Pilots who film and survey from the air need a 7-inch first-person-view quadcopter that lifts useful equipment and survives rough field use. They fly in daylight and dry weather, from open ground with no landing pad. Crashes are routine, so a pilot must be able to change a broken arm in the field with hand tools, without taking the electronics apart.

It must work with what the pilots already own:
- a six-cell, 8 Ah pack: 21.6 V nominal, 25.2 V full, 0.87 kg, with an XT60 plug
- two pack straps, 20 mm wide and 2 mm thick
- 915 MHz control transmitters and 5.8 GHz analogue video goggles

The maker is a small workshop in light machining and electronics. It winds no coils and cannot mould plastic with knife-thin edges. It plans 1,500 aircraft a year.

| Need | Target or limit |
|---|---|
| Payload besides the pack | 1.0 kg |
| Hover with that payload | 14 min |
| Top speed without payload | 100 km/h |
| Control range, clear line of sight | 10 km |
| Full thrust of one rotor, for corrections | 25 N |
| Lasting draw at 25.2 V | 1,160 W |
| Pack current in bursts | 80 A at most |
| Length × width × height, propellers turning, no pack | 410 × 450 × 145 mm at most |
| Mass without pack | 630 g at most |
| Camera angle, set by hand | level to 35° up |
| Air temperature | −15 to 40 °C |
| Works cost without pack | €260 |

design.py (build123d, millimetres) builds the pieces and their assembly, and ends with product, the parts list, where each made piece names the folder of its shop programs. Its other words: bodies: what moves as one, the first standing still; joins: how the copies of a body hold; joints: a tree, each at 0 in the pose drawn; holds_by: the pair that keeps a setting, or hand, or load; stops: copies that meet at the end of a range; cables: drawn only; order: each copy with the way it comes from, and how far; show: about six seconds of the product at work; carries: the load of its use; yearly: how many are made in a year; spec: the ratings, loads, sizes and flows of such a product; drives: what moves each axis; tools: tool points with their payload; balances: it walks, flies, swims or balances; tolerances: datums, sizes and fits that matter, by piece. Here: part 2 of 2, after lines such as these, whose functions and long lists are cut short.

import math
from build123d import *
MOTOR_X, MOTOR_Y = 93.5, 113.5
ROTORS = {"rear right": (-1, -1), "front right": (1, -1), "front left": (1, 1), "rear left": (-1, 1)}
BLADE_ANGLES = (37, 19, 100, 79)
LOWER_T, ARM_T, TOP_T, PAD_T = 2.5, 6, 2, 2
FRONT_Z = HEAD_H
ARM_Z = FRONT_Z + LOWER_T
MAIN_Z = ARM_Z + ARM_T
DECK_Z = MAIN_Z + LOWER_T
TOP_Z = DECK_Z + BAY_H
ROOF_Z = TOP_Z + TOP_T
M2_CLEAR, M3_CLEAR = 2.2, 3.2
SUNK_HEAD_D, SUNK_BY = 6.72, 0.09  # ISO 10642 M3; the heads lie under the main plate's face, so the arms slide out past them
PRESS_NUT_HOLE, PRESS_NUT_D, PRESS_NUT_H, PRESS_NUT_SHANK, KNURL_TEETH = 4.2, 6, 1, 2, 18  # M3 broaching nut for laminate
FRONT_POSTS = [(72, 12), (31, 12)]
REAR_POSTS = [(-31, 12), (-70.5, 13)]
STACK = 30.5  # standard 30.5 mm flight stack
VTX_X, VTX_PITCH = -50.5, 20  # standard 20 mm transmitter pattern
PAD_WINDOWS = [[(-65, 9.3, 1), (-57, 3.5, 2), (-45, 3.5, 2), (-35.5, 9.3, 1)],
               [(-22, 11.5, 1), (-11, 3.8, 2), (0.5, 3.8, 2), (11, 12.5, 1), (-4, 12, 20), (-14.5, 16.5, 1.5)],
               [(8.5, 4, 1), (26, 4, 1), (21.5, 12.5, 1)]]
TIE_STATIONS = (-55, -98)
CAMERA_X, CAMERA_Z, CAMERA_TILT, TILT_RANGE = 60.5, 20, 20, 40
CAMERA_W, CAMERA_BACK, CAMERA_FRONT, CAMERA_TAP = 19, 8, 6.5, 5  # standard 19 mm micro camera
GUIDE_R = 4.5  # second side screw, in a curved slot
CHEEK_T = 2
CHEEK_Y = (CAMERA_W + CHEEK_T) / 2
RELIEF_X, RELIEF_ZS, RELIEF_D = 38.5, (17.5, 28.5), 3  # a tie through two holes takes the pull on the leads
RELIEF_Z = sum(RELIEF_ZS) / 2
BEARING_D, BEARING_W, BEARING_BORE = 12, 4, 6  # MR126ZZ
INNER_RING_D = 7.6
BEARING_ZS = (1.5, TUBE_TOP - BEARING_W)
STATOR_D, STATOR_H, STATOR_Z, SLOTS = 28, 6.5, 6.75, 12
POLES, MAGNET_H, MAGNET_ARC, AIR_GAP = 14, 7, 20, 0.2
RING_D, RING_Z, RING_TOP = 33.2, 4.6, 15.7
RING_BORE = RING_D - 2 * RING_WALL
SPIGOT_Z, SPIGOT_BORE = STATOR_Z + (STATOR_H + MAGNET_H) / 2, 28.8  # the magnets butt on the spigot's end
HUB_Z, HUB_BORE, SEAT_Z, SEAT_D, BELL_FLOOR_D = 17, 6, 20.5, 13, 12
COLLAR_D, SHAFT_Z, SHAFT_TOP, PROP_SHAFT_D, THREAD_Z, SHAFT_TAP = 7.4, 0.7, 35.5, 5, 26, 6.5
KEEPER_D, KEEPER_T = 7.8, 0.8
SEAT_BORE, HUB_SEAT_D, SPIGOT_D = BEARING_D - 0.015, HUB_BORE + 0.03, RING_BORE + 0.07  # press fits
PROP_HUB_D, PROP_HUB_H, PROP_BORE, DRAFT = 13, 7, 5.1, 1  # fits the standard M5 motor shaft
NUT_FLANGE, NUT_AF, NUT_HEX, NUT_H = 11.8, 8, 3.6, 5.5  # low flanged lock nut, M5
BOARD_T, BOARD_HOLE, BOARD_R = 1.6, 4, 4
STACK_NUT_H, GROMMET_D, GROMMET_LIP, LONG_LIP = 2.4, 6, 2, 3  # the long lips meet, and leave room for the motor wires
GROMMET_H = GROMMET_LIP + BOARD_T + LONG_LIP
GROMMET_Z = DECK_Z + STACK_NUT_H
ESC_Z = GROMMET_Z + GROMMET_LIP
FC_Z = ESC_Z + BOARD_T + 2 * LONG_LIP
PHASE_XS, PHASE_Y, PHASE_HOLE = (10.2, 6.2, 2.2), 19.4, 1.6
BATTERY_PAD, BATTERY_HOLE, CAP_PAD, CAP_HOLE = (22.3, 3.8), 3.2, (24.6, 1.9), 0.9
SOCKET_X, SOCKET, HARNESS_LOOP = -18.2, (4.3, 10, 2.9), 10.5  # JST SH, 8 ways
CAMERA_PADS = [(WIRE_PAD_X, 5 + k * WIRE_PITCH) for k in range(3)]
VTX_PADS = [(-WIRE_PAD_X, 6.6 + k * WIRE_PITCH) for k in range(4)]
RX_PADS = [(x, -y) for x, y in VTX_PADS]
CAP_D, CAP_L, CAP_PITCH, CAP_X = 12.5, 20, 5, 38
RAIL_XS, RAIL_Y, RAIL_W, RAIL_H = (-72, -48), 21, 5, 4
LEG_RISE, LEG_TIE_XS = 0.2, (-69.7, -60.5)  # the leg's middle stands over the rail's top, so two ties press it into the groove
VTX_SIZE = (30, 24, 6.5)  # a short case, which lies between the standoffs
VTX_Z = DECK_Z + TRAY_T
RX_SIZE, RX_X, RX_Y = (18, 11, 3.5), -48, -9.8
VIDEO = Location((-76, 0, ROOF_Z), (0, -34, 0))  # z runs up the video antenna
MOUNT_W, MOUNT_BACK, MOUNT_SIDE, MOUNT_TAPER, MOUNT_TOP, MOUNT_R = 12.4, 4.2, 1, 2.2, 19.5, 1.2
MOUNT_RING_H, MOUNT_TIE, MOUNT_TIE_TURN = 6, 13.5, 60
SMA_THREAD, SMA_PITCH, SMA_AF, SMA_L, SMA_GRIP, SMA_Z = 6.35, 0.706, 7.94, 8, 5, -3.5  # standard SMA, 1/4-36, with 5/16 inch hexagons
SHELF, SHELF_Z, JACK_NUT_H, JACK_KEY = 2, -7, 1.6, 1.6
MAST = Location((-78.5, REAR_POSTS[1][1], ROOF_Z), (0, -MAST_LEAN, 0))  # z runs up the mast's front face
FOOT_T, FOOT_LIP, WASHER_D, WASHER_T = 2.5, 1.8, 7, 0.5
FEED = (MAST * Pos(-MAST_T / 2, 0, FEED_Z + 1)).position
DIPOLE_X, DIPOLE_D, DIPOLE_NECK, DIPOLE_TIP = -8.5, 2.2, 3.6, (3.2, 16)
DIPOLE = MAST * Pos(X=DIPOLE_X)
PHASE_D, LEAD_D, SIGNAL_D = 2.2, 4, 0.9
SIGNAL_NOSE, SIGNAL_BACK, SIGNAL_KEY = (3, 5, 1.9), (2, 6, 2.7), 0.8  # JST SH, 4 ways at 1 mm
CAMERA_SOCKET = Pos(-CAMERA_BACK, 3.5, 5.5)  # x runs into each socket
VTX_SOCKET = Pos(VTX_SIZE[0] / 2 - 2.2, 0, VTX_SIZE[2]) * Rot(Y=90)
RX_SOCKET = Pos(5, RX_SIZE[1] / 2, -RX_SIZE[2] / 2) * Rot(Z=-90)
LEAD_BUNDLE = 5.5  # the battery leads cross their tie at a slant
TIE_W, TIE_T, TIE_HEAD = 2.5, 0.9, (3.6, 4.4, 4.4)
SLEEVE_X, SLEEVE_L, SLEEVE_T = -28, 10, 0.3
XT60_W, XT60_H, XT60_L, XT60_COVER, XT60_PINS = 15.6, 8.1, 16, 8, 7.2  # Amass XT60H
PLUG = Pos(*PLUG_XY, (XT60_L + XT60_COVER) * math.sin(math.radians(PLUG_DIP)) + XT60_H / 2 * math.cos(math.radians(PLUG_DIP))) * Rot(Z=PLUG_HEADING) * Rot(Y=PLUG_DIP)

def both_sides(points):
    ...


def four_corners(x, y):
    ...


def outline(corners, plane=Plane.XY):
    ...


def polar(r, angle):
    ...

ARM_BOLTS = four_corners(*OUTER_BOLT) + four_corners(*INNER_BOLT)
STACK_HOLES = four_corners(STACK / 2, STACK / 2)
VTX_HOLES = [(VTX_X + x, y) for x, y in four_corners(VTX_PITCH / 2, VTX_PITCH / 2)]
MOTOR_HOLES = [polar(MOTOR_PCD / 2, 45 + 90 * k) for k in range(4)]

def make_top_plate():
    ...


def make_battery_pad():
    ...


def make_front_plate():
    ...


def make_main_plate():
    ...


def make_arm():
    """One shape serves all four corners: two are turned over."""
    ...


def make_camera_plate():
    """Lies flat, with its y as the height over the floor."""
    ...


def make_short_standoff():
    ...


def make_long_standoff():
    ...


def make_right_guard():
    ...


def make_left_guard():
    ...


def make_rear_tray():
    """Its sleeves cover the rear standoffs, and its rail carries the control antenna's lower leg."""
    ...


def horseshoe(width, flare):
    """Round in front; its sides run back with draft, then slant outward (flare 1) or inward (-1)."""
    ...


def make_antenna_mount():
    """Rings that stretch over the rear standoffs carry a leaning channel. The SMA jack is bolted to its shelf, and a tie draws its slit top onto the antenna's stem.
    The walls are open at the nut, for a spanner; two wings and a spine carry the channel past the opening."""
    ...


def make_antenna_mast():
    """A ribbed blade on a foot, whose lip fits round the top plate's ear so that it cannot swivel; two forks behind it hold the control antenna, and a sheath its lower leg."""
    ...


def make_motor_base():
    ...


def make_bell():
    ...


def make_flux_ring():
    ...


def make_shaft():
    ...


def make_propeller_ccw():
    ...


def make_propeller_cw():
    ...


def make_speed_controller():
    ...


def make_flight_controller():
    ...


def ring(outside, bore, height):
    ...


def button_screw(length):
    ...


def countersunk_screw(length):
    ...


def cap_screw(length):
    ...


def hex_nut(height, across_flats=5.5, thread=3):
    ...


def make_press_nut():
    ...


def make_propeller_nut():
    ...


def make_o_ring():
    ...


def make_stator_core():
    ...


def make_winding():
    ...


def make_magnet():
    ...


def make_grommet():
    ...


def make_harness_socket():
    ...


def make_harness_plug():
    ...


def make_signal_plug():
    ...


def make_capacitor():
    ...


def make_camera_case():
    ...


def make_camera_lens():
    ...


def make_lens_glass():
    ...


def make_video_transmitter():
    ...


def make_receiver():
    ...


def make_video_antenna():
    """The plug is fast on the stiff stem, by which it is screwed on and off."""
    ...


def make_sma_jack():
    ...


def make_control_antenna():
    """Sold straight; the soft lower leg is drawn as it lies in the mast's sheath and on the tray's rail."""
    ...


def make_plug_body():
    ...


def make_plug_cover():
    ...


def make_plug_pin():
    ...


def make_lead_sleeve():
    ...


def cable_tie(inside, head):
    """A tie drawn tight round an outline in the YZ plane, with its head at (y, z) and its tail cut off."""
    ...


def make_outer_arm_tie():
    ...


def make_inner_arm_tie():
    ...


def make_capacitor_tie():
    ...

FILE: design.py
def relief_tie(side, bundle, height):
    """Draws wires against the inner face of a camera plate; bundle and height are their sizes across."""
    low, high, outer, inner = RELIEF_ZS[0] + 0.8, RELIEF_ZS[1] - 0.8, CHEEK_Y + CHEEK_T / 2, CHEEK_Y - CHEEK_T / 2
    corners = [(outer, low, 0), (inner, low, 0), (inner - bundle, RELIEF_Z - height / 2, min(bundle, LEAD_D) / 2), (inner - bundle, RELIEF_Z + height / 2, min(bundle, LEAD_D) / 2),
               (inner, high, 0), (outer, high, 0)]
    return cable_tie(outline([(side * y, z, r) for y, z, r in corners[::-side]]), (side * (inner - bundle - TIE_HEAD[0] / 2 - 0.3), RELIEF_Z))


def make_lead_tie():
    return relief_tie(-1, LEAD_BUNDLE, 2 * LEAD_D + 1)


def make_camera_wire_tie():
    return relief_tie(1, SIGNAL_D, 4 * SIGNAL_D)


def make_receiver_tie():
    outer, inner = RX_Y - RX_SIZE[1] / 2, RX_Y + RX_SIZE[1] / 2
    return cable_tie(outline([(outer, -RX_SIZE[2], 0), (inner, -RX_SIZE[2], 0), (inner, 0, 0), (-PAD_WINDOWS[0][0][1], TOP_T, 0), (outer, TOP_T, 0)]),
                     (outer - TIE_HEAD[0] / 2 - 0.3, 0))


def make_antenna_tie():
    with BuildSketch() as bundle:
        Rectangle(RAIL_W, RAIL_H, align=(Align.CENTER, Align.MIN))
        with Locations((0, RAIL_H + LEG_RISE)):
            Circle(DIPOLE_D / 2)
        make_hull()
    return cable_tie(bundle.sketch, (0, -TIE_HEAD[1] / 2 - 0.3))


def make_mount_tie():
    return cable_tie(Rot(Z=90 + MOUNT_TIE_TURN) * horseshoe(MOUNT_W, -1), (-(MOUNT_W + TIE_HEAD[0]) / 2 - 0.3, 0))


# ---- Places

HEADINGS = [math.degrees(math.atan2(j * MOTOR_Y, i * MOTOR_X)) for i, j in ROTORS.values()]
MOTORS = [Pos(x, y, MAIN_Z) * Rot(Z=a) for (x, y), a in zip(four_corners(MOTOR_X, MOTOR_Y), HEADINGS)]
SPINNERS = [Pos(m.position) * Rot(Z=a) for m, a in zip(MOTORS, BLADE_ANGLES)]
TIE_TURNS = (0, 180, 0, 180)
CAMERA = Location((CAMERA_X, 0, CAMERA_Z), (0, -CAMERA_TILT, 0))
OVER = Rot(X=180)
SOCKETS = [Pos(SOCKET_X, 0, ESC_Z) * OVER, Pos(SOCKET_X, 0, FC_Z + BOARD_T)]
VTX, RECEIVER = Pos(VTX_X, 0, VTX_Z), Pos(RX_X, RX_Y, TOP_Z)
SIGNAL_PLUGS = [CAMERA * CAMERA_SOCKET, VTX * VTX_SOCKET, RECEIVER * RX_SOCKET]

if __name__ == "__main__":
    arm, cheek = make_arm(), make_camera_plate()
    short_post, long_post, press_nut, grommet = make_short_standoff(), make_long_standoff(), make_press_nut(), make_grommet()
    base, core, winding, bell, flux_ring, shaft, magnet = make_motor_base(), make_stator_core(), make_winding(), make_bell(), make_flux_ring(), make_shaft(), make_magnet()
    outer_ring, inner_ring = ring(BEARING_D, INNER_RING_D + 0.2, BEARING_W), ring(INNER_RING_D, BEARING_BORE, BEARING_W)
    o_ring, keeper, prop_nut, sleeve = make_o_ring(), ring(KEEPER_D, M3_CLEAR, KEEPER_T), make_propeller_nut(), make_lead_sleeve()
    clockwise, anticlockwise, outer_tie, inner_tie = make_propeller_cw(), make_propeller_ccw(), make_outer_arm_tie(), make_inner_arm_tie()
    m3 = {length: button_screw(length) for length in (5, 8, 10, 12)}
    m2 = {length: cap_screw(length) for length in (6, 8)}
    nut, thin_nut, socket, harness_plug, pin = hex_nut(STACK_NUT_H), hex_nut(1.5), make_harness_socket(), make_harness_plug(), make_plug_pin()
    signal_plug, stack_screw, leg_tie = make_signal_plug(), countersunk_screw(20), make_antenna_tie()
    assembly = Compound(children=[
        Pos(Z=MAIN_Z) * make_main_plate(),  # Main plate-1
        Pos(Z=FRONT_Z) * make_front_plate(),  # Front plate-1
        Pos(Z=TOP_Z) * make_top_plate(),  # Top plate-1
        Pos(Z=ROOF_Z) * make_battery_pad(),  # Battery pad-1
        *[m * Pos(Z=-ARM_T / 2) * Rot(X=180 * (k % 2)) * arm for k, m in enumerate(MOTORS)],  # Arm
        *[Pos(Y=side * CHEEK_Y) * Rot(X=90) * cheek for side in (-1, 1)],  # Camera plate
        *[Pos(x, y, DECK_Z) * short_post for x, y in both_sides(REAR_POSTS)],  # Short standoff
        *[Pos(x, y, ARM_Z) * long_post for x, y in both_sides(FRONT_POSTS)],  # Long standoff
        *[Pos(x, y, DECK_Z) * press_nut for x, y in ARM_BOLTS],  # Press nut
        *[Pos(x, y, FRONT_Z) * OVER * m3[12] for x, y in ARM_BOLTS],  # Arm screw
        *[Pos(x, y, MAIN_Z) * OVER * m3[8] for x, y in both_sides(REAR_POSTS)],  # Standoff screw
        *[Pos(x, y, FRONT_Z) * OVER * m3[8] for x, y in both_sides(FRONT_POSTS)],  # Standoff screw
        *[Pos(x, y, ROOF_Z) * m3[8] for x, y in both_sides(FRONT_POSTS + REAR_POSTS)[:-1]],  # Standoff screw
        Pos(*REAR_POSTS[1], ROOF_Z + FOOT_T) * ring(WASHER_D, M3_CLEAR, WASHER_T),  # Mast washer-1
        Pos(*REAR_POSTS[1], ROOF_Z + FOOT_T + WASHER_T) * m3[10],  # Mast screw-1
        Pos(Z=DECK_Z) * make_right_guard(),  # Right guard-1
        Pos(Z=DECK_Z) * make_left_guard(),  # Left guard-1
        Pos(Z=DECK_Z) * make_rear_tray(),  # Rear tray-1
        Pos() * make_antenna_mount(),  # Antenna mount-1
        Pos() * make_antenna_mast(),  # Antenna mast-1
        *[m * base for m in MOTORS],  # Motor base
        *[m * core for m in MOTORS],  # Stator core
        *[m * winding for m in MOTORS],  # Stator winding
        *[m * Pos(Z=z) * outer_ring for m in MOTORS for z in BEARING_ZS],  # Bearing outer ring
        *[m * Pos(Z=z) * inner_ring for m in MOTORS for z in BEARING_ZS],  # Bearing inner ring
        *[m * Pos(x, y, -ARM_T) * OVER * m3[10] for m in MOTORS for x, y in MOTOR_HOLES],  # Motor screw
        *[s * shaft for s in SPINNERS],  # Shaft
        *[s * bell for s in SPINNERS],  # Bell
        *[s * flux_ring for s in SPINNERS],  # Flux ring
        *[s * Rot(Z=360 * k / POLES) * magnet for s in SPINNERS for k in range(POLES)],  # Magnet
        *[s * Pos(Z=(SHAFT_Z + BEARING_ZS[0]) / 2) * o_ring for s in SPINNERS],  # Shaft O-ring
        *[s * Pos(Z=SHAFT_Z - KEEPER_T) * keeper for s in SPINNERS],  # Keeper washer
        *[s * Pos(Z=SHAFT_Z - KEEPER_T) * OVER * m3[5] for s in SPINNERS],  # Keeper screw
        *[s * Pos(Z=SEAT_Z) * clockwise for s in SPINNERS[::2]],  # Propeller CW
        *[s * Pos(Z=SEAT_Z) * anticlockwise for s in SPINNERS[1::2]],  # Propeller CCW
        *[s * Pos(Z=SEAT_Z + PROP_HUB_H) * prop_nut for s in SPINNERS],  # Propeller nut
        *[m * Pos(SLEEVE_X, 0, PHASE_D / 2 + SLEEVE_T) * sleeve for m in MOTORS],  # Lead sleeve
        *[m * Pos(X=TIE_STATIONS[0]) * Rot(Z=a) * outer_tie for m, a in zip(MOTORS, TIE_TURNS)],  # Outer arm tie
        *[m * Pos(X=TIE_STATIONS[1]) * Rot(Z=a) * inner_tie for m, a in zip(MOTORS, TIE_TURNS)],  # Inner arm tie
        *[Pos(x, y, MAIN_Z + SUNK_BY) * OVER * stack_screw for x, y in STACK_HOLES],  # Stack screw
        *[Pos(x, y, DECK_Z) * nut for x, y in STACK_HOLES],  # Stack nut
        *[Pos(x, y, GROMMET_Z + 2 * k * GROMMET_H) * Rot(X=180 * k) * grommet for k in (0, 1) for x, y in STACK_HOLES],  # Grommet
        *[Pos(x, y, GROMMET_Z + 2 * GROMMET_H) * thin_nut for x, y in STACK_HOLES],  # Stack top nut
        Pos(Z=ESC_Z) * make_speed_controller(),  # Speed controller-1
        Pos(Z=FC_Z) * make_flight_controller(),  # Flight controller-1
        *[place * socket for place in SOCKETS],  # Harness socket
        *[place * harness_plug for place in SOCKETS],  # Harness plug
        Pos(CAP_X, 0, ARM_Z + CAP_D / 2) * make_capacitor(),  # Capacitor-1
        Pos(CAP_X, 0, ARM_Z) * make_capacitor_tie(),  # Capacitor tie-1
        Pos(X=RELIEF_X) * make_lead_tie(),  # Lead tie-1
        Pos(X=RELIEF_X) * make_camera_wire_tie(),  # Camera wire tie-1
        CAMERA * make_camera_case(),  # Camera-1
        CAMERA * Rot(Y=90) * make_camera_lens(),  # Camera lens-1
        CAMERA * Rot(Y=90) * make_lens_glass(),  # Lens glass-1
        *[CAMERA * Pos(x, side * (CHEEK_Y + CHEEK_T / 2)) * Rot(X=-90 * side) * m2[6] for x in (0, GUIDE_R) for side in (-1, 1)],  # Camera screw
        VTX * make_video_transmitter(),  # Video transmitter-1
        *[Pos(x, y, MAIN_Z) * OVER * m2[8] for x, y in VTX_HOLES],  # Transmitter screw
        VIDEO * make_video_antenna(),  # Video antenna-1
        VIDEO * make_sma_jack(),  # SMA jack-1
        VIDEO * Pos(Z=SHELF_Z) * hex_nut(JACK_NUT_H, SMA_AF, SMA_THREAD),  # Jack nut-1
        VIDEO * Pos(Z=MOUNT_TIE) * Rot(Z=MOUNT_TIE_TURN) * Rot(Y=90) * make_mount_tie(),  # Mount tie-1
        RECEIVER * make_receiver(),  # Receiver-1
        *[place * signal_plug for place in SIGNAL_PLUGS],  # Signal plug
        Pos(RX_X, 0, TOP_Z) * make_receiver_tie(),  # Receiver tie-1
        DIPOLE * make_control_antenna(),  # Control antenna-1
        *[Pos(x, RAIL_Y, DECK_Z) * leg_tie for x in LEG_TIE_XS],  # Antenna tie
        PLUG * make_plug_body(),  # Battery plug-1
        PLUG * make_plug_cover(),  # Plug cover-1
        *[PLUG * Pos(Y=side * XT60_PINS / 2) * pin for side in (-1, 1)],  # Plug pin
    ])


# ---- Product


def copies(name, first, last=None):
    return [f"{name}-{k}" for k in range(first, (last or first) + 1)]


def of_motor(n, name, each=1):
    return copies(name, n * each + 1, (n + 1) * each)


def made(folder, material, finish):
    return {"folder": folder, "material": material, "finish": finish}


def tapped(d, pitch, start, end, male=False):
    return {"male": male, "d": d, "pitch": pitch, "from": list(start), "to": list(end)}


LAMINATE, CARBON = "phenolic laminate", "carbon fibre"
ANODISED = "#232325 anodised"
TIE = {"bought": "cable tie 2.5 x 100", "material": "PA6", "finish": "black plastic", "flexible": True, "grams": 0.2}
STATOR = "wound motor stator 2806.5, 12 slots, 1300 KV, 25 V 42 A"
BEARING = {"bought": "ball bearing MR126ZZ 6 x 12 x 4", "material": "bearing steel 100Cr6", "finish": "steel"}
PROPELLER = {"material": "PC", "finish": "#c6c6c9 plastic", "grams": 6.8}  # smoke grey and translucent
CAMERA_UNIT = "FPV camera 19 mm, 1/2 inch CMOS, 5 V 1 W"
XT60 = "XT60H battery plug 60 A"

PIECES = {
    "Main plate": made("main_plate", LAMINATE, "#252527 plastic"),
    "Front plate": made("front_plate", LAMINATE, "#252527 plastic"),
    "Top plate": made("top_plate", LAMINATE, "#303032 plastic"),
    "Arm": made("arm", CARBON, "#2b2b2d plastic"),
    "Camera plate": made("camera_plate", LAMINATE, "#252527 plastic"),
    "Battery pad": made("battery_pad", "rubber EPDM", "#3a3a3c plastic"),
    "Short standoff": made("short_standoff", "aluminium 6061-T6", ANODISED),
    "Long standoff": made("long_standoff", "aluminium 6061-T6", ANODISED),
    "Right guard": made("right_guard", "TPU", "#2a2a2c plastic"),
    "Left guard": made("left_guard", "TPU", "#2a2a2c plastic"),
    "Rear tray": made("rear_tray", "TPU", "#2a2a2c plastic"),
    "Antenna mount": made("antenna_mount", "TPU", "#9140b0 plastic"),
    "Antenna mast": made("antenna_mast", "TPU", "#9a5ccc plastic"),
    "Motor base": made("motor_base", "aluminium 7075-T6", ANODISED),
    "Bell": made("bell", "aluminium 7075-T6", ANODISED),
    "Flux ring": made("flux_ring", "mild steel S235", "blackened steel"),
    "Shaft": made("shaft", "stainless steel 420", "stainless steel"),
    "Speed controller": made("speed_controller", "FR4", "black plastic"),
    "Flight controller": made("flight_controller", "FR4", "black plastic"),
    "Propeller CW": {"bought": "three-blade propeller 7035 for an M5 shaft, clockwise", **PROPELLER},
    "Propeller CCW": {"bought": "three-blade propeller 7035 for an M5 shaft, anticlockwise", **PROPELLER},
    "Press nut": {"bought": "knurled broaching nut M3 for a 4.2 hole in laminate", "material": "mild steel S235", "finish": "zinc steel", "grams": 0.3,
                  "threads": [tapped(3, 0.5, (0, 0, -PRESS_NUT_SHANK), (0, 0, PRESS_NUT_H))]},
    "Arm screw": {"bought": "ISO7380 M3x12", "finish": "blackened steel"},
    "Standoff screw": {"bought": "ISO7380 M3x8", "finish": "stainless steel"},
    "Mast screw": {"bought": "ISO7380 M3x10", "finish": "stainless steel"},
    "Mast washer": {"bought": "ISO7089 M3", "finish": "stainless steel"},
    "Motor screw": {"bought": "ISO7380 M3x10", "finish": "blackened steel"},
    "Keeper screw": {"bought": "ISO7380 M3x5"},
    "Stack screw": {"bought": "ISO10642 M3x20", "finish": "blackened steel"},
    "Stack nut": {"bought": "ISO4032 M3"},
    "Stack top nut": {"bought": "ISO4035 M3"},
    "Camera screw": {"bought": "ISO4762 M2x6", "finish": "blackened steel"},
    "Transmitter screw": {"bought": "ISO4762 M2x8", "finish": "blackened steel"},
    "Propeller nut": {"bought": "low flanged nylon-insert lock nut M5", "material": "mild steel S235", "finish": "#3c3c40 chrome", "grams": 1.6, "threads": [tapped(5, 0.8, (0, 0, 0), (0, 0, NUT_H))]},
    "Keeper washer": {"bought": "brass washer 3.2 x 7.8 x 0.8", "material": "brass C260", "finish": "brass", "grams": 0.3},
    "Shaft O-ring": {"bought": "ORING 6x1", "material": "rubber NBR"},
    "Stator core": {"bought": STATOR, "material": "electrical steel M270-35A", "finish": "steel", "grams": 13},
    "Stator winding": {"bought": STATOR, "material": "copper", "finish": "copper", "grams": 9},
    "Magnet": {"bought": "arc magnet N52H 7 x 5.1 x 1", "material": "neodymium", "finish": "nickel", "grams": 0.26},
    "Bearing outer ring": {**BEARING, "grams": 1.2},
    "Bearing inner ring": {**BEARING, "grams": 0.5},
    "Grommet": {"bought": "silicone stack grommet M3 x 6.6", "material": "silicone", "finish": "yellow plastic", "grams": 0.15},
    "Harness socket": {"bought": "JST SH socket, 8 ways", "material": "PA6", "finish": "#e8e0cc plastic", "grams": 0.2},
    "Harness plug": {"bought": "JST SH plug, 8 ways", "material": "PA6", "finish": "white plastic", "grams": 0.1},
    "Signal plug": {"bought": "JST SH plug, 4 ways", "material": "PA6", "finish": "white plastic", "grams": 0.05},
    "Capacitor": {"bought": "low-ESR electrolytic capacitor 1000 uF 35 V", "material": "aluminium", "finish": "black plastic", "grams": 4},
    "Camera": {"bought": CAMERA_UNIT, "material": "ABS", "finish": "#3e1518 plastic", "grams": 5.5,
               "threads": [tapped(2, 0.4, (x, side * CAMERA_W / 2, 0), (x, side * (CAMERA_W / 2 - CAMERA_TAP), 0)) for x in (0, GUIDE_R) for side in (-1, 1)]},
    "Camera lens": {"bought": CAMERA_UNIT, "material": "ABS", "finish": "#2e2e30 plastic", "grams": 3},
    "Lens glass": {"bought": CAMERA_UNIT, "material": "glass", "finish": "#2a1416 plastic", "grams": 0.5},
    "Video transmitter": {"bought": "video transmitter 5.8 GHz 1.6 W in a finned case, 9 V 6 W", "material": "aluminium", "finish": ANODISED, "grams": 12,
                          "threads": [tapped(2, 0.4, (x - VTX_X, y, 0), (x - VTX_X, y, 5.5)) for x, y in VTX_HOLES]},
    "Video antenna": {"bought": "5.8 GHz RHCP antenna with SMA plug", "material": "ABS", "finish": "#26282c plastic", "grams": 12,
                      "threads": [tapped(SMA_THREAD, SMA_PITCH, (0, 0, SMA_Z), (0, 0, SMA_Z + SMA_GRIP + 0.6))]},
    "SMA jack": {"bought": "right-angle SMA bulkhead jack on an MMCX pigtail", "material": "brass C360", "finish": "brass", "grams": 4,
                 "threads": [tapped(SMA_THREAD, SMA_PITCH, (0, 0, SHELF_Z - SHELF), (0, 0, SMA_Z + SMA_GRIP), male=True)]},
    "Jack nut": {"bought": "SMA bulkhead nut 1/4-36", "material": "brass C360", "finish": "brass", "grams": 0.3, "threads": [tapped(SMA_THREAD, SMA_PITCH, (0, 0, 0), (0, 0, JACK_NUT_H))]},
    "Receiver": {"bought": "915 MHz nano receiver in heat-shrink, 5 V 0.5 W", "material": "FR4", "finish": "#a8a8a0 plastic", "grams": 1.5},
    "Control antenna": {"bought": "915 MHz T dipole antenna", "material": "PVC", "finish": "#4a4a4c plastic", "grams": 3.5},
    "Battery plug": {"bought": XT60, "material": "PA6", "finish": "#f2e24a plastic", "grams": 1.5},
    "Plug cover": {"bought": XT60, "material": "PA6", "finish": "#77777a plastic", "grams": 0.7},
    "Plug pin": {"bought": XT60, "material": "brass C360", "finish": "brass", "grams": 1.2},
    "Lead sleeve": {"bought": "heat-shrink sleeve 6 x 10", "material": "PVC", "finish": "#333335 plastic", "flexible": True, "grams": 0.1},
    **dict.fromkeys(("Outer arm tie", "Inner arm tie", "Capacitor tie", "Lead tie", "Camera wire tie", "Receiver tie", "Mount tie", "Antenna tie"), TIE),
}


def cable(d, colour, points, start=None, end=None, last="frame", held=None):
    """A wire through the points; it leaves along start and arrives along end, and its far end lies on the body last. held: {number of a point: the way that a tie gives it}."""
    points = [Vector(p) for p in points]
    ways = [(b - a).normalized() for a, b in zip(points, points[1:])]
    ways = [Vector(start or ways[0]), *(a + b for a, b in zip(ways, ways[1:])), Vector(end or ways[-1])]
    ways = [Vector((held or {}).get(k, way)) for k, way in enumerate(ways)]
    bodies = ["frame"] * (len(points) - 1) + [last]
    return {"d": d, "finish": f"{colour} rubber", "through": [[body, list(p), list(w.normalized())] for body, p, w in zip(bodies, points, ways)]}


def spot(place, *point):
    return (place * Pos(*point)).position


def way_of(place, *direction):
    return spot(place, *direction) - place.position


def signal_wires(n, pads, colours, route, **how):
    """From the flight controller's pads along route(k) to the back of a plug."""
    plug = SIGNAL_PLUGS[n]
    return [cable(SIGNAL_D, colour, [(x, y, FC_TOP), *route(k), spot(plug, -SIGNAL_BACK[0], k - 1.5, 0)], (x, 0, 2), way_of(plug, 1, 0, 0), **how)
            for k, ((x, y), colour) in enumerate(zip(pads, colours))]


def service_loop(k):
    """Three quarters of a turn over the transmitter: the receiver is plugged and unplugged with the top plate 45 mm up."""
    turn = [(polar(5.2 + k, angle), z) for angle, z in ((270, 24), (180, 23), (90, 24.5))]
    return [(-31, -4.4 - k, 27.5), *((RX_X - 5 + x, y - 2.5, z) for (x, y), z in turn), (RX_X + 2.7 + k, 1.8 + k * 0.7, 29.3)]


def tilt_loop(k):
    """An arch between the tie and the camera's plug, which keeps the lead slack from stop to stop"""
    return [(46.1 - 1.3 * k, 7.4 + 0.3 * k, 28.5 - 0.2 * k), (45.9 - 1.5 * k, 3.8 - 0.1 * k, 30.4 - 0.1 * k), (43.5 - 1.1 * k, 0.7, 28.1 - 0.5 * k), (44.1 - 0.8 * k, 1.3 + 0.6 * k, 22.9 - 0.4 * k)]


def phase_wire(k, i, j):
    """From the winding along the arm, under the guard and round the stack's stud to its pad."""
    side, lying, over, loop = (1 - k) * PHASE_D, PHASE_D / 2, ESC_Z + BOARD_T + LONG_LIP, 6.2 + PHASE_D * k
    arm = [(-10, side, STATOR_Z - 2), (SLEEVE_X + SLEEVE_L, side, lying + SLEEVE_T), (SLEEVE_X, side, lying + SLEEVE_T), *((x, side, lying) for x in TIE_STATIONS)]
    bay = [(25 + 1.9 * k, 29.5 - 1.2 * k, 14), (22.9 + 2.1 * k, 20.8 - 1.8 * k, 15.8)]
    bay += [(*(STACK / 2 + u for u in polar(loop, angle)), z) for angle, z in ((-25, over - 1.3), (-90, over), (-135, over - 0.3), (-180, over - 1))]
    points = [tuple(spot(MOTORS[2], *p)) for p in arm] + bay + [(PHASE_XS[k], PHASE_Y, ESC_Z + BOARD_T + lying)]
    inward = (-i * MOTOR_X, -j * MOTOR_Y, 0)
    return cable(PHASE_D, "black", [(i * x, j * y, z) for x, y, z in points], end=(i * (0.7 - 0.55 * k), j, -0.25), held=dict.fromkeys(range(1, len(arm)), inward))


FC_TOP = FC_Z + BOARD_T + SIGNAL_D / 2
LEAD_Y, LEAD_Z = LEAD_BUNDLE - (CAMERA_W + LEAD_D) / 2 - 0.3, ESC_Z + BOARD_T + LEAD_D / 2
PLUG_WAY = way_of(PLUG, 1, 0, 0)
HARNESS_X, HARNESS_ZS = SOCKET_X - SOCKET[0] / 2 - 1.5, [spot(place, 0, 0, SOCKET[2] / 2).Z for place in SOCKETS]

# Rails
#   VBAT  6S pack through the XT60 and two 12 AWG leads, 25.2 V full; 24 A in loaded hover, 46 A with all motors at their lasting torque.
#         The flight controller reads the shunts and holds the sum to 80 A, the pack's limit, in bursts, so the motors don't all peak at once,
#         and its rms to 30 A, the plug's lasting rating.
#         A 26 V suppressor on each board clamps what braking feeds back
#   10V   60 V regulator on the speed controller, 40 mA: gate drivers
#   9V    60 V converter on the flight controller, 0.7 A: video transmitter
#   5V    60 V converter on the flight controller, 0.6 A: camera, and 4V5
#   4V5   from 5V or from USB, each through its diode, 0.3 A: receiver, the flight controller's 3V3 regulator
#   3V3   one regulator on each board, 0.15 A: processors, sensors, overlay chip, log card
# Each motor: one bridge of the speed controller, three 18 AWG wires, 20 A lasting and 42 A peak; back-EMF takes the place of an encoder
# Flight controller: VBAT, four throttle lines and the current signal on the eight-way harness
# Camera: three wires; transmitter and receiver: four each, all soldered to the flight controller on the bench and ending in keyed plugs; each antenna: one coaxial lead
# There is no switch or fuse: disarming stops the bridges, and the plug isolates
# The pilot fits the pack, with two straps that pass between the top plate and the guards
CABLES = [
    *[phase_wire(k, i, j) for i, j in ROTORS.values() for k in range(3)],
    cable(LEAD_D, "#f47a20", [(BATTERY_PAD[0], -BATTERY_PAD[1], LEAD_Z), (RELIEF_X, LEAD_Y, RELIEF_Z - 2.5), (46.7, -9.5, 20.7), (58, -18, 22.5), (72, -29.3, 21), (90, -40, 18),
                              spot(PLUG, 0, XT60_PINS / 2, 0)], (1, 0, 0), PLUG_WAY, held={1: (1, -0.15, 0)}),
    cable(LEAD_D, "black", [(*BATTERY_PAD, LEAD_Z), (RELIEF_X, LEAD_Y, RELIEF_Z + 2.4), (47, -9.5, 26.7), (52.3, -13.4, 28.3), (64, -19.5, 28), (84.5, -38, 23), spot(PLUG, 0, -XT60_PINS / 2, 0)],
          (1, -0.8, 0.5), PLUG_WAY, held={1: (1, -0.2, 0.1)}),
    *[cable(0.8, colour, [(CAP_X - CAP_L / 2, side * CAP_PITCH / 2, ARM_Z + CAP_D / 2), (CAP_PAD[0], side * CAP_PAD[1], ESC_Z)], (-1, 0, 0), (0, 0, 1))
      for side, colour in ((-1, "red"), (1, "black"))],
    *[cable(SIGNAL_D, colour, [(HARNESS_X, k - 3.5, HARNESS_ZS[0]), (HARNESS_X - HARNESS_LOOP, k - 3.5, sum(HARNESS_ZS) / 2), (HARNESS_X, k - 3.5, HARNESS_ZS[1])], (-1, 0, 0), (1, 0, 0))
      for k, colour in enumerate(("black", "red", "orange", "yellow", "green", "blue", "white", "grey"))],
    *signal_wires(0, CAMERA_PADS, ("red", "black", "yellow"), lambda k: [(29, 4.5 + 1.1 * k, 26.5), (RELIEF_X, (CAMERA_W - SIGNAL_D) / 2, RELIEF_Z + k - 1), *tilt_loop(k)],
                  last="camera", held={2: (1, 0, 0)}),
    *signal_wires(1, VTX_PADS, ("red", "black", "yellow", "green"), lambda k: [(-31, 3.4 + k, 28.5), (-36.8, 1.1 * k - 1, 27)]),
    *signal_wires(2, RX_PADS, ("red", "black", "orange", "white"), service_loop),
    cable(1.8, "#b98a5e", [spot(VIDEO, 3, 0, SHELF_Z - SHELF - 4.8), (-61, 3, 27.5), (-53, 9.5, 25), (VTX_X + 7, 7, VTX_Z + VTX_SIZE[2] + 2.5)], way_of(VIDEO, 1, 0, 0), (1, 0, 0)),
    cable(1.1, "#4a4a4c", [(RX_X - RX_SIZE[0] / 2, RX_Y + 3, 31), (-62.5, -1.5, 31), (-66.4, 2.9, 31.7), (-68.2, 3.2, 35.3), (-74, 3, 45), (-81, 3.5, 55), (-86.5, 8, 60.5), FEED + Vector(3, -0.8, -0.3), FEED - Vector(2.2, 0, 0)],
          (-1, 0, 0), (-1, 0, 0)),
]

TURNING = {"Shaft": 1, "Bell": 1, "Flux ring": 1, "Magnet": POLES, "Bearing inner ring": 2, "Shaft O-ring": 1, "Keeper washer": 1, "Keeper screw": 1, "Propeller nut": 1}
PROPELLERS = ["Propeller CW-1", "Propeller CCW-1", "Propeller CW-2", "Propeller CCW-2"]
AXES = [f"{name} rotor" for name in ROTORS]
FROM_ABOVE, FROM_BELOW = {"from": [0, 0, 1], "travel": 45}, {"from": [0, 0, -1], "travel": 45}


def from_behind(place, travel):
    return {"from": list(way_of(place, -1, 0, 0)), "travel": travel}


def motor_joins(n):
    one = lambda name: f"{name}-{n + 1}"
    return [[one("Stator core"), one("Motor base"), "glue"], [one("Bell"), one("Shaft"), "press"], [one("Flux ring"), one("Bell"), "press"],
            *[[magnet, one("Flux ring"), "glue"] for magnet in of_motor(n, "Magnet", POLES)],
            *[[outer, one("Motor base"), "press"] for outer in of_motor(n, "Bearing outer ring", 2)],
            *[[inner, one("Shaft"), "press"] for inner in of_motor(n, "Bearing inner ring", 2)],  # pushed on by hand, and held by their balls
            [one("Outer arm tie"), one("Arm"), "tie"], [one("Inner arm tie"), one("Arm"), "tie"]]


def motor_steps(n):
    one = lambda name: of_motor(n, name)
    lower, upper = zip(of_motor(n, "Bearing outer ring", 2), of_motor(n, "Bearing inner ring", 2))
    rotor = [{"put": one("Bell")}, {"put": one("Shaft"), **FROM_BELOW}, {"put": one("Flux ring"), **FROM_BELOW},
             *[{"put": of_motor(n, "Magnet", POLES)[pole::2], **FROM_BELOW} for pole in (0, 1)]]  # north poles, then south; once cured, it is balanced with putty to 0.05 g mm
    motor = [{"put": one("Motor base")}, {"put": list(lower), **FROM_BELOW}, {"put": list(upper), **FROM_ABOVE}, {"put": one("Stator core") + one("Stator winding"), **FROM_ABOVE},
             {"put": [f"@bell {n + 1}"], **FROM_ABOVE}, *[{"put": one(name), **FROM_BELOW} for name in ("Shaft O-ring", "Keeper washer", "Keeper screw")]]
    return [{"group": f"bell {n + 1}", "steps": rotor}, {"group": f"motor {n + 1}", "steps": motor},
            {"put": [f"@motor {n + 1}"], **FROM_ABOVE}, {"put": of_motor(n, "Motor screw", 4), **FROM_BELOW}]


def board_steps(n, board, side, *last):
    steps = [{"put": [f"{board}-1"]}, {"put": of_motor(n, "Harness socket"), **side}, {"put": of_motor(n, "Grommet", 4), **FROM_ABOVE}, *last]
    return [{"group": board, "steps": steps}, {"put": [f"@{board}"], **FROM_ABOVE}]


LOCKED = [*zip(copies("Keeper screw", 1, 4), copies("Shaft", 1, 4)),
          *[(screw, f"Motor base-{n + 1}") for n in range(4) for screw in of_motor(n, "Motor screw", 4)],
          *zip(copies("Arm screw", 1, 8), copies("Press nut", 1, 8)),
          *zip([*copies("Standoff screw", 1, 15), "Mast screw-1"], [*copies("Short standoff", 1, 4), *copies("Long standoff", 1, 4) * 2, *copies("Short standoff", 1, 4)]),
          *zip(copies("Stack nut", 1, 4) + copies("Stack top nut", 1, 4), copies("Stack screw", 1, 4) * 2),
          ("Jack nut-1", "SMA jack-1"),
          *[(screw, "Video transmitter-1") for screw in copies("Transmitter screw", 1, 4)],
          *[(screw, "Camera-1") for screw in copies("Camera screw", 1, 4)]]

ORDER = [
    {"put": ["Main plate-1"]},
    {"put": copies("Press nut", 1, 8), **FROM_ABOVE},
    {"put": copies("Stack screw", 1, 4), **FROM_BELOW},
    {"put": copies("Stack nut", 1, 4), **FROM_ABOVE},
    {"put": copies("Short standoff", 1, 4), **FROM_ABOVE},
    {"put": copies("Standoff screw", 1, 4), **FROM_BELOW},
    {"put": ["Rear tray-1"], **FROM_ABOVE},
    {"put": ["Video transmitter-1"], **FROM_ABOVE},
    {"put": copies("Transmitter screw", 1, 4), **FROM_BELOW},
    *[{"put": [arm], **FROM_BELOW} for arm in copies("Arm", 1, 4)],
    {"group": "nose", "steps": [{"put": ["Front plate-1"]}, {"put": copies("Long standoff", 1, 4), **FROM_ABOVE}, {"put": copies("Standoff screw", 5, 8), **FROM_BELOW}]},
    {"put": ["@nose"], **FROM_BELOW},
    {"put": copies("Arm screw", 1, 8), **FROM_BELOW},
    *[step for n in range(4) for step in motor_steps(n)],
    {"put": copies("Lead sleeve", 1, 4), "in_place": "threaded"},
    {"put": copies("Outer arm tie", 1, 4) + copies("Inner arm tie", 1, 4), "in_place": "tied"},
    *board_steps(0, "Speed controller", FROM_BELOW, {"put": ["Harness plug-1"], **from_behind(SOCKETS[0], 6)}),
    {"put": ["Capacitor-1"], **FROM_ABOVE},
    {"put": ["Capacitor tie-1"], "in_place": "tied"},
    {"put": ["Battery plug-1", "Plug cover-1", *copies("Plug pin", 1, 2)], **FROM_ABOVE},
    *board_steps(1, "Flight controller", FROM_ABOVE),
    {"put": copies("Stack top nut", 1, 4), **FROM_ABOVE},
    {"put": ["Harness plug-2"], **from_behind(SOCKETS[1], 6)},
    {"group": "camera", "steps": [{"put": ["Camera-1", "Camera lens-1", "Lens glass-1"]},
                                  *[{"put": put, "from": [0, side, 0], "travel": 20} for n, side in ((1, -1), (2, 1))
                                    for put in ([f"Camera plate-{n}"], [f"Camera screw-{n}", f"Camera screw-{n + 2}"])]]},
    {"put": ["@camera"], **FROM_ABOVE},
    *[{"put": [f"Signal plug-{n + 1}"], **from_behind(SIGNAL_PLUGS[n], 5)} for n in (0, 1)],
    {"put": ["Lead tie-1", "Camera wire tie-1"], "in_place": "tied"},
    {"put": ["Right guard-1", "Left guard-1"], **FROM_ABOVE},
    {"group": "tail", "steps": [{"put": ["Antenna mount-1"]}, {"put": ["SMA jack-1"], **from_behind(VIDEO, 15)},
                                {"put": ["Jack nut-1"], "path": [list(way_of(VIDEO, 0, 0, SMA_Z + SMA_GRIP - SHELF_Z + 0.5)), list(way_of(VIDEO, -15, 0, 0))]}]},
    {"put": ["@tail"], **FROM_ABOVE},
    {"group": "lid", "steps": [{"put": ["Top plate-1"]}, {"put": ["Battery pad-1"], **FROM_ABOVE}, {"put": ["Receiver-1"], **FROM_BELOW}, {"put": ["Receiver tie-1"], "in_place": "tied"},
                               {"put": ["Antenna mast-1"], **FROM_ABOVE}, {"put": ["Control antenna-1"], **from_behind(MAST, 20)},
                               {"put": ["Signal plug-3"], **from_behind(SIGNAL_PLUGS[2], 5)}]},
    {"put": ["@lid"], **FROM_ABOVE},
    {"put": [*copies("Standoff screw", 9, 15), "Mast washer-1"], **FROM_ABOVE},
    {"put": ["Mast screw-1"], **FROM_ABOVE},
    {"put": ["Video antenna-1"], "path": [list(way_of(VIDEO, 0, 0, SMA_GRIP + 0.2)), list(way_of(VIDEO, -20, 0, 0))]},
    {"put": ["Mount tie-1", *copies("Antenna tie", 1, 2)], "in_place": "tied"},
    {"put": PROPELLERS, **FROM_ABOVE},
    {"put": copies("Propeller nut", 1, 4), **FROM_ABOVE},
]

product = {
    "name": "7-inch FPV quadcopter",
    "yearly": 1500,
    "pieces": PIECES,
    "bodies": {"frame": ["Main plate-1"],
               **{axis: [PROPELLERS[n], *(c for name, each in TURNING.items() for c in of_motor(n, name, each))] for n, axis in enumerate(AXES)},
               "camera": ["Camera-1", "Camera lens-1", "Lens glass-1", "Signal plug-1", *copies("Camera screw", 1, 4)]},
    "joins": [*[[nut, "Main plate-1", "press"] for nut in copies("Press nut", 1, 8)],
              ["Battery pad-1", "Top plate-1", "glue"],
              *[[guard, post, "press"] for n, guard in enumerate(("Right guard-1", "Left guard-1"), 1) for post in (f"Short standoff-{n}", f"Long standoff-{n + 2}")],
              *[[holder, post, "press"] for holder in ("Rear tray-1", "Antenna mount-1") for post in copies("Short standoff", 3, 4)],
              *[[tie, held, "tie"] for tie in copies("Antenna tie", 1, 2) for held in ("Control antenna-1", "Rear tray-1")],
              *[[f"Signal plug-{n}", f"{unit}-1", "press"] for n, unit in enumerate(("Camera", "Video transmitter", "Receiver"), 1)],
              ["Control antenna-1", "Antenna mast-1", "snap"], ["Mount tie-1", "Antenna mount-1", "tie"],
              ["Receiver tie-1", "Receiver-1", "tie"], ["Receiver tie-1", "Top plate-1", "tie"],
              ["Capacitor tie-1", "Capacitor-1", "tie"], ["Capacitor tie-1", "Front plate-1", "tie"],
              ["Lead tie-1", "Camera plate-1", "tie"], ["Camera wire tie-1", "Camera plate-2", "tie"],
              *[[screw, thread, "glue"] for screw, thread in LOCKED],  # removable thread lock or a nylon patch, which a key undoes
              ["Harness socket-1", "Speed controller-1", "solder"], ["Harness socket-2", "Flight controller-1", "solder"],
              *[[f"Harness plug-{n}", f"Harness socket-{n}", "press"] for n in (1, 2)],
              *[join for n in range(4) for join in motor_joins(n)]],
    "joints": [*[{"name": axis, "type": "hinge", "on": "frame", "moves": axis, "at": list(spot(m, 0, 0, STATOR_Z)), "axis": [0, 0, 1]} for axis, m in zip(AXES, MOTORS)],
               {"name": "camera tilt", "type": "hinge", "on": "frame", "moves": "camera", "at": list(CAMERA.position), "axis": [0, -1, 0],
                "range": [-CAMERA_TILT, TILT_RANGE - CAMERA_TILT], "holds_by": ["Camera-1", "Camera plate-1"]}],
    "stops": [{"joint": "camera tilt", "at": at, "between": ["Camera screw-3", "Camera plate-1"]} for at in (-CAMERA_TILT, TILT_RANGE - CAMERA_TILT)],
    # 7.3 mN m an ampere: 20 A lasting, 42 A peak; 21,500 rpm
    "drives": [{"joint": axis, "by": [f"Stator core-{n + 1}", f"Magnet-{n * POLES + 1}"], "rated": 0.15, "peak": 0.3, "speed": 129000, "brake": False} for n, axis in enumerate(AXES)],
    "tools": [{"on": "Battery pad-1", "at": [0, 0, ROOF_Z + PAD_T], "payload_kg": 1.0}],  # besides the pack of 0.87 kg; it may also hang under the frame
    "balances": True,
    # The flux ring keeps its grip on the bell's spigot in frost, when the aluminium shrinks more than the steel
    "tolerances": {"Bell": {"features": [{"at": [SPIGOT_D / 2, 0, (SPIGOT_Z + RING_TOP) / 2], "size": "h6"}]},
                   "Flux ring": {"features": [{"at": [RING_BORE / 2, 0, (SPIGOT_Z + RING_TOP) / 2], "size": "H7"}]}},
    "cables": CABLES,
    "order": ORDER,
    "show": [{"move": {"camera tilt": -CAMERA_TILT}, "seconds": 0.7}, {"move": {"camera tilt": TILT_RANGE - CAMERA_TILT}, "seconds": 1},
             {"move": {axis: (360 if n % 2 else -360) for n, axis in enumerate(AXES)}, "seconds": 1.3},
             {"move": {axis: (2880 if n % 2 else -2880) for n, axis in enumerate(AXES)}, "seconds": 3, "steady": True}],
    "carries": [{"on": ["Battery pad-1"], "newtons": 18.5}],  # the pack and a kilogram of load
    "spec": {"grams": 576, "volts": 25.2, "watts": 756,  # the plug's 30 A lasting; loaded hover takes 520 W, and bursts 2 kW
             "loads": [{"on": f"Motor base-{n + 1}", "newtons": 25, "way": [0, 0, 1]} for n in range(4)]},  # full thrust
}
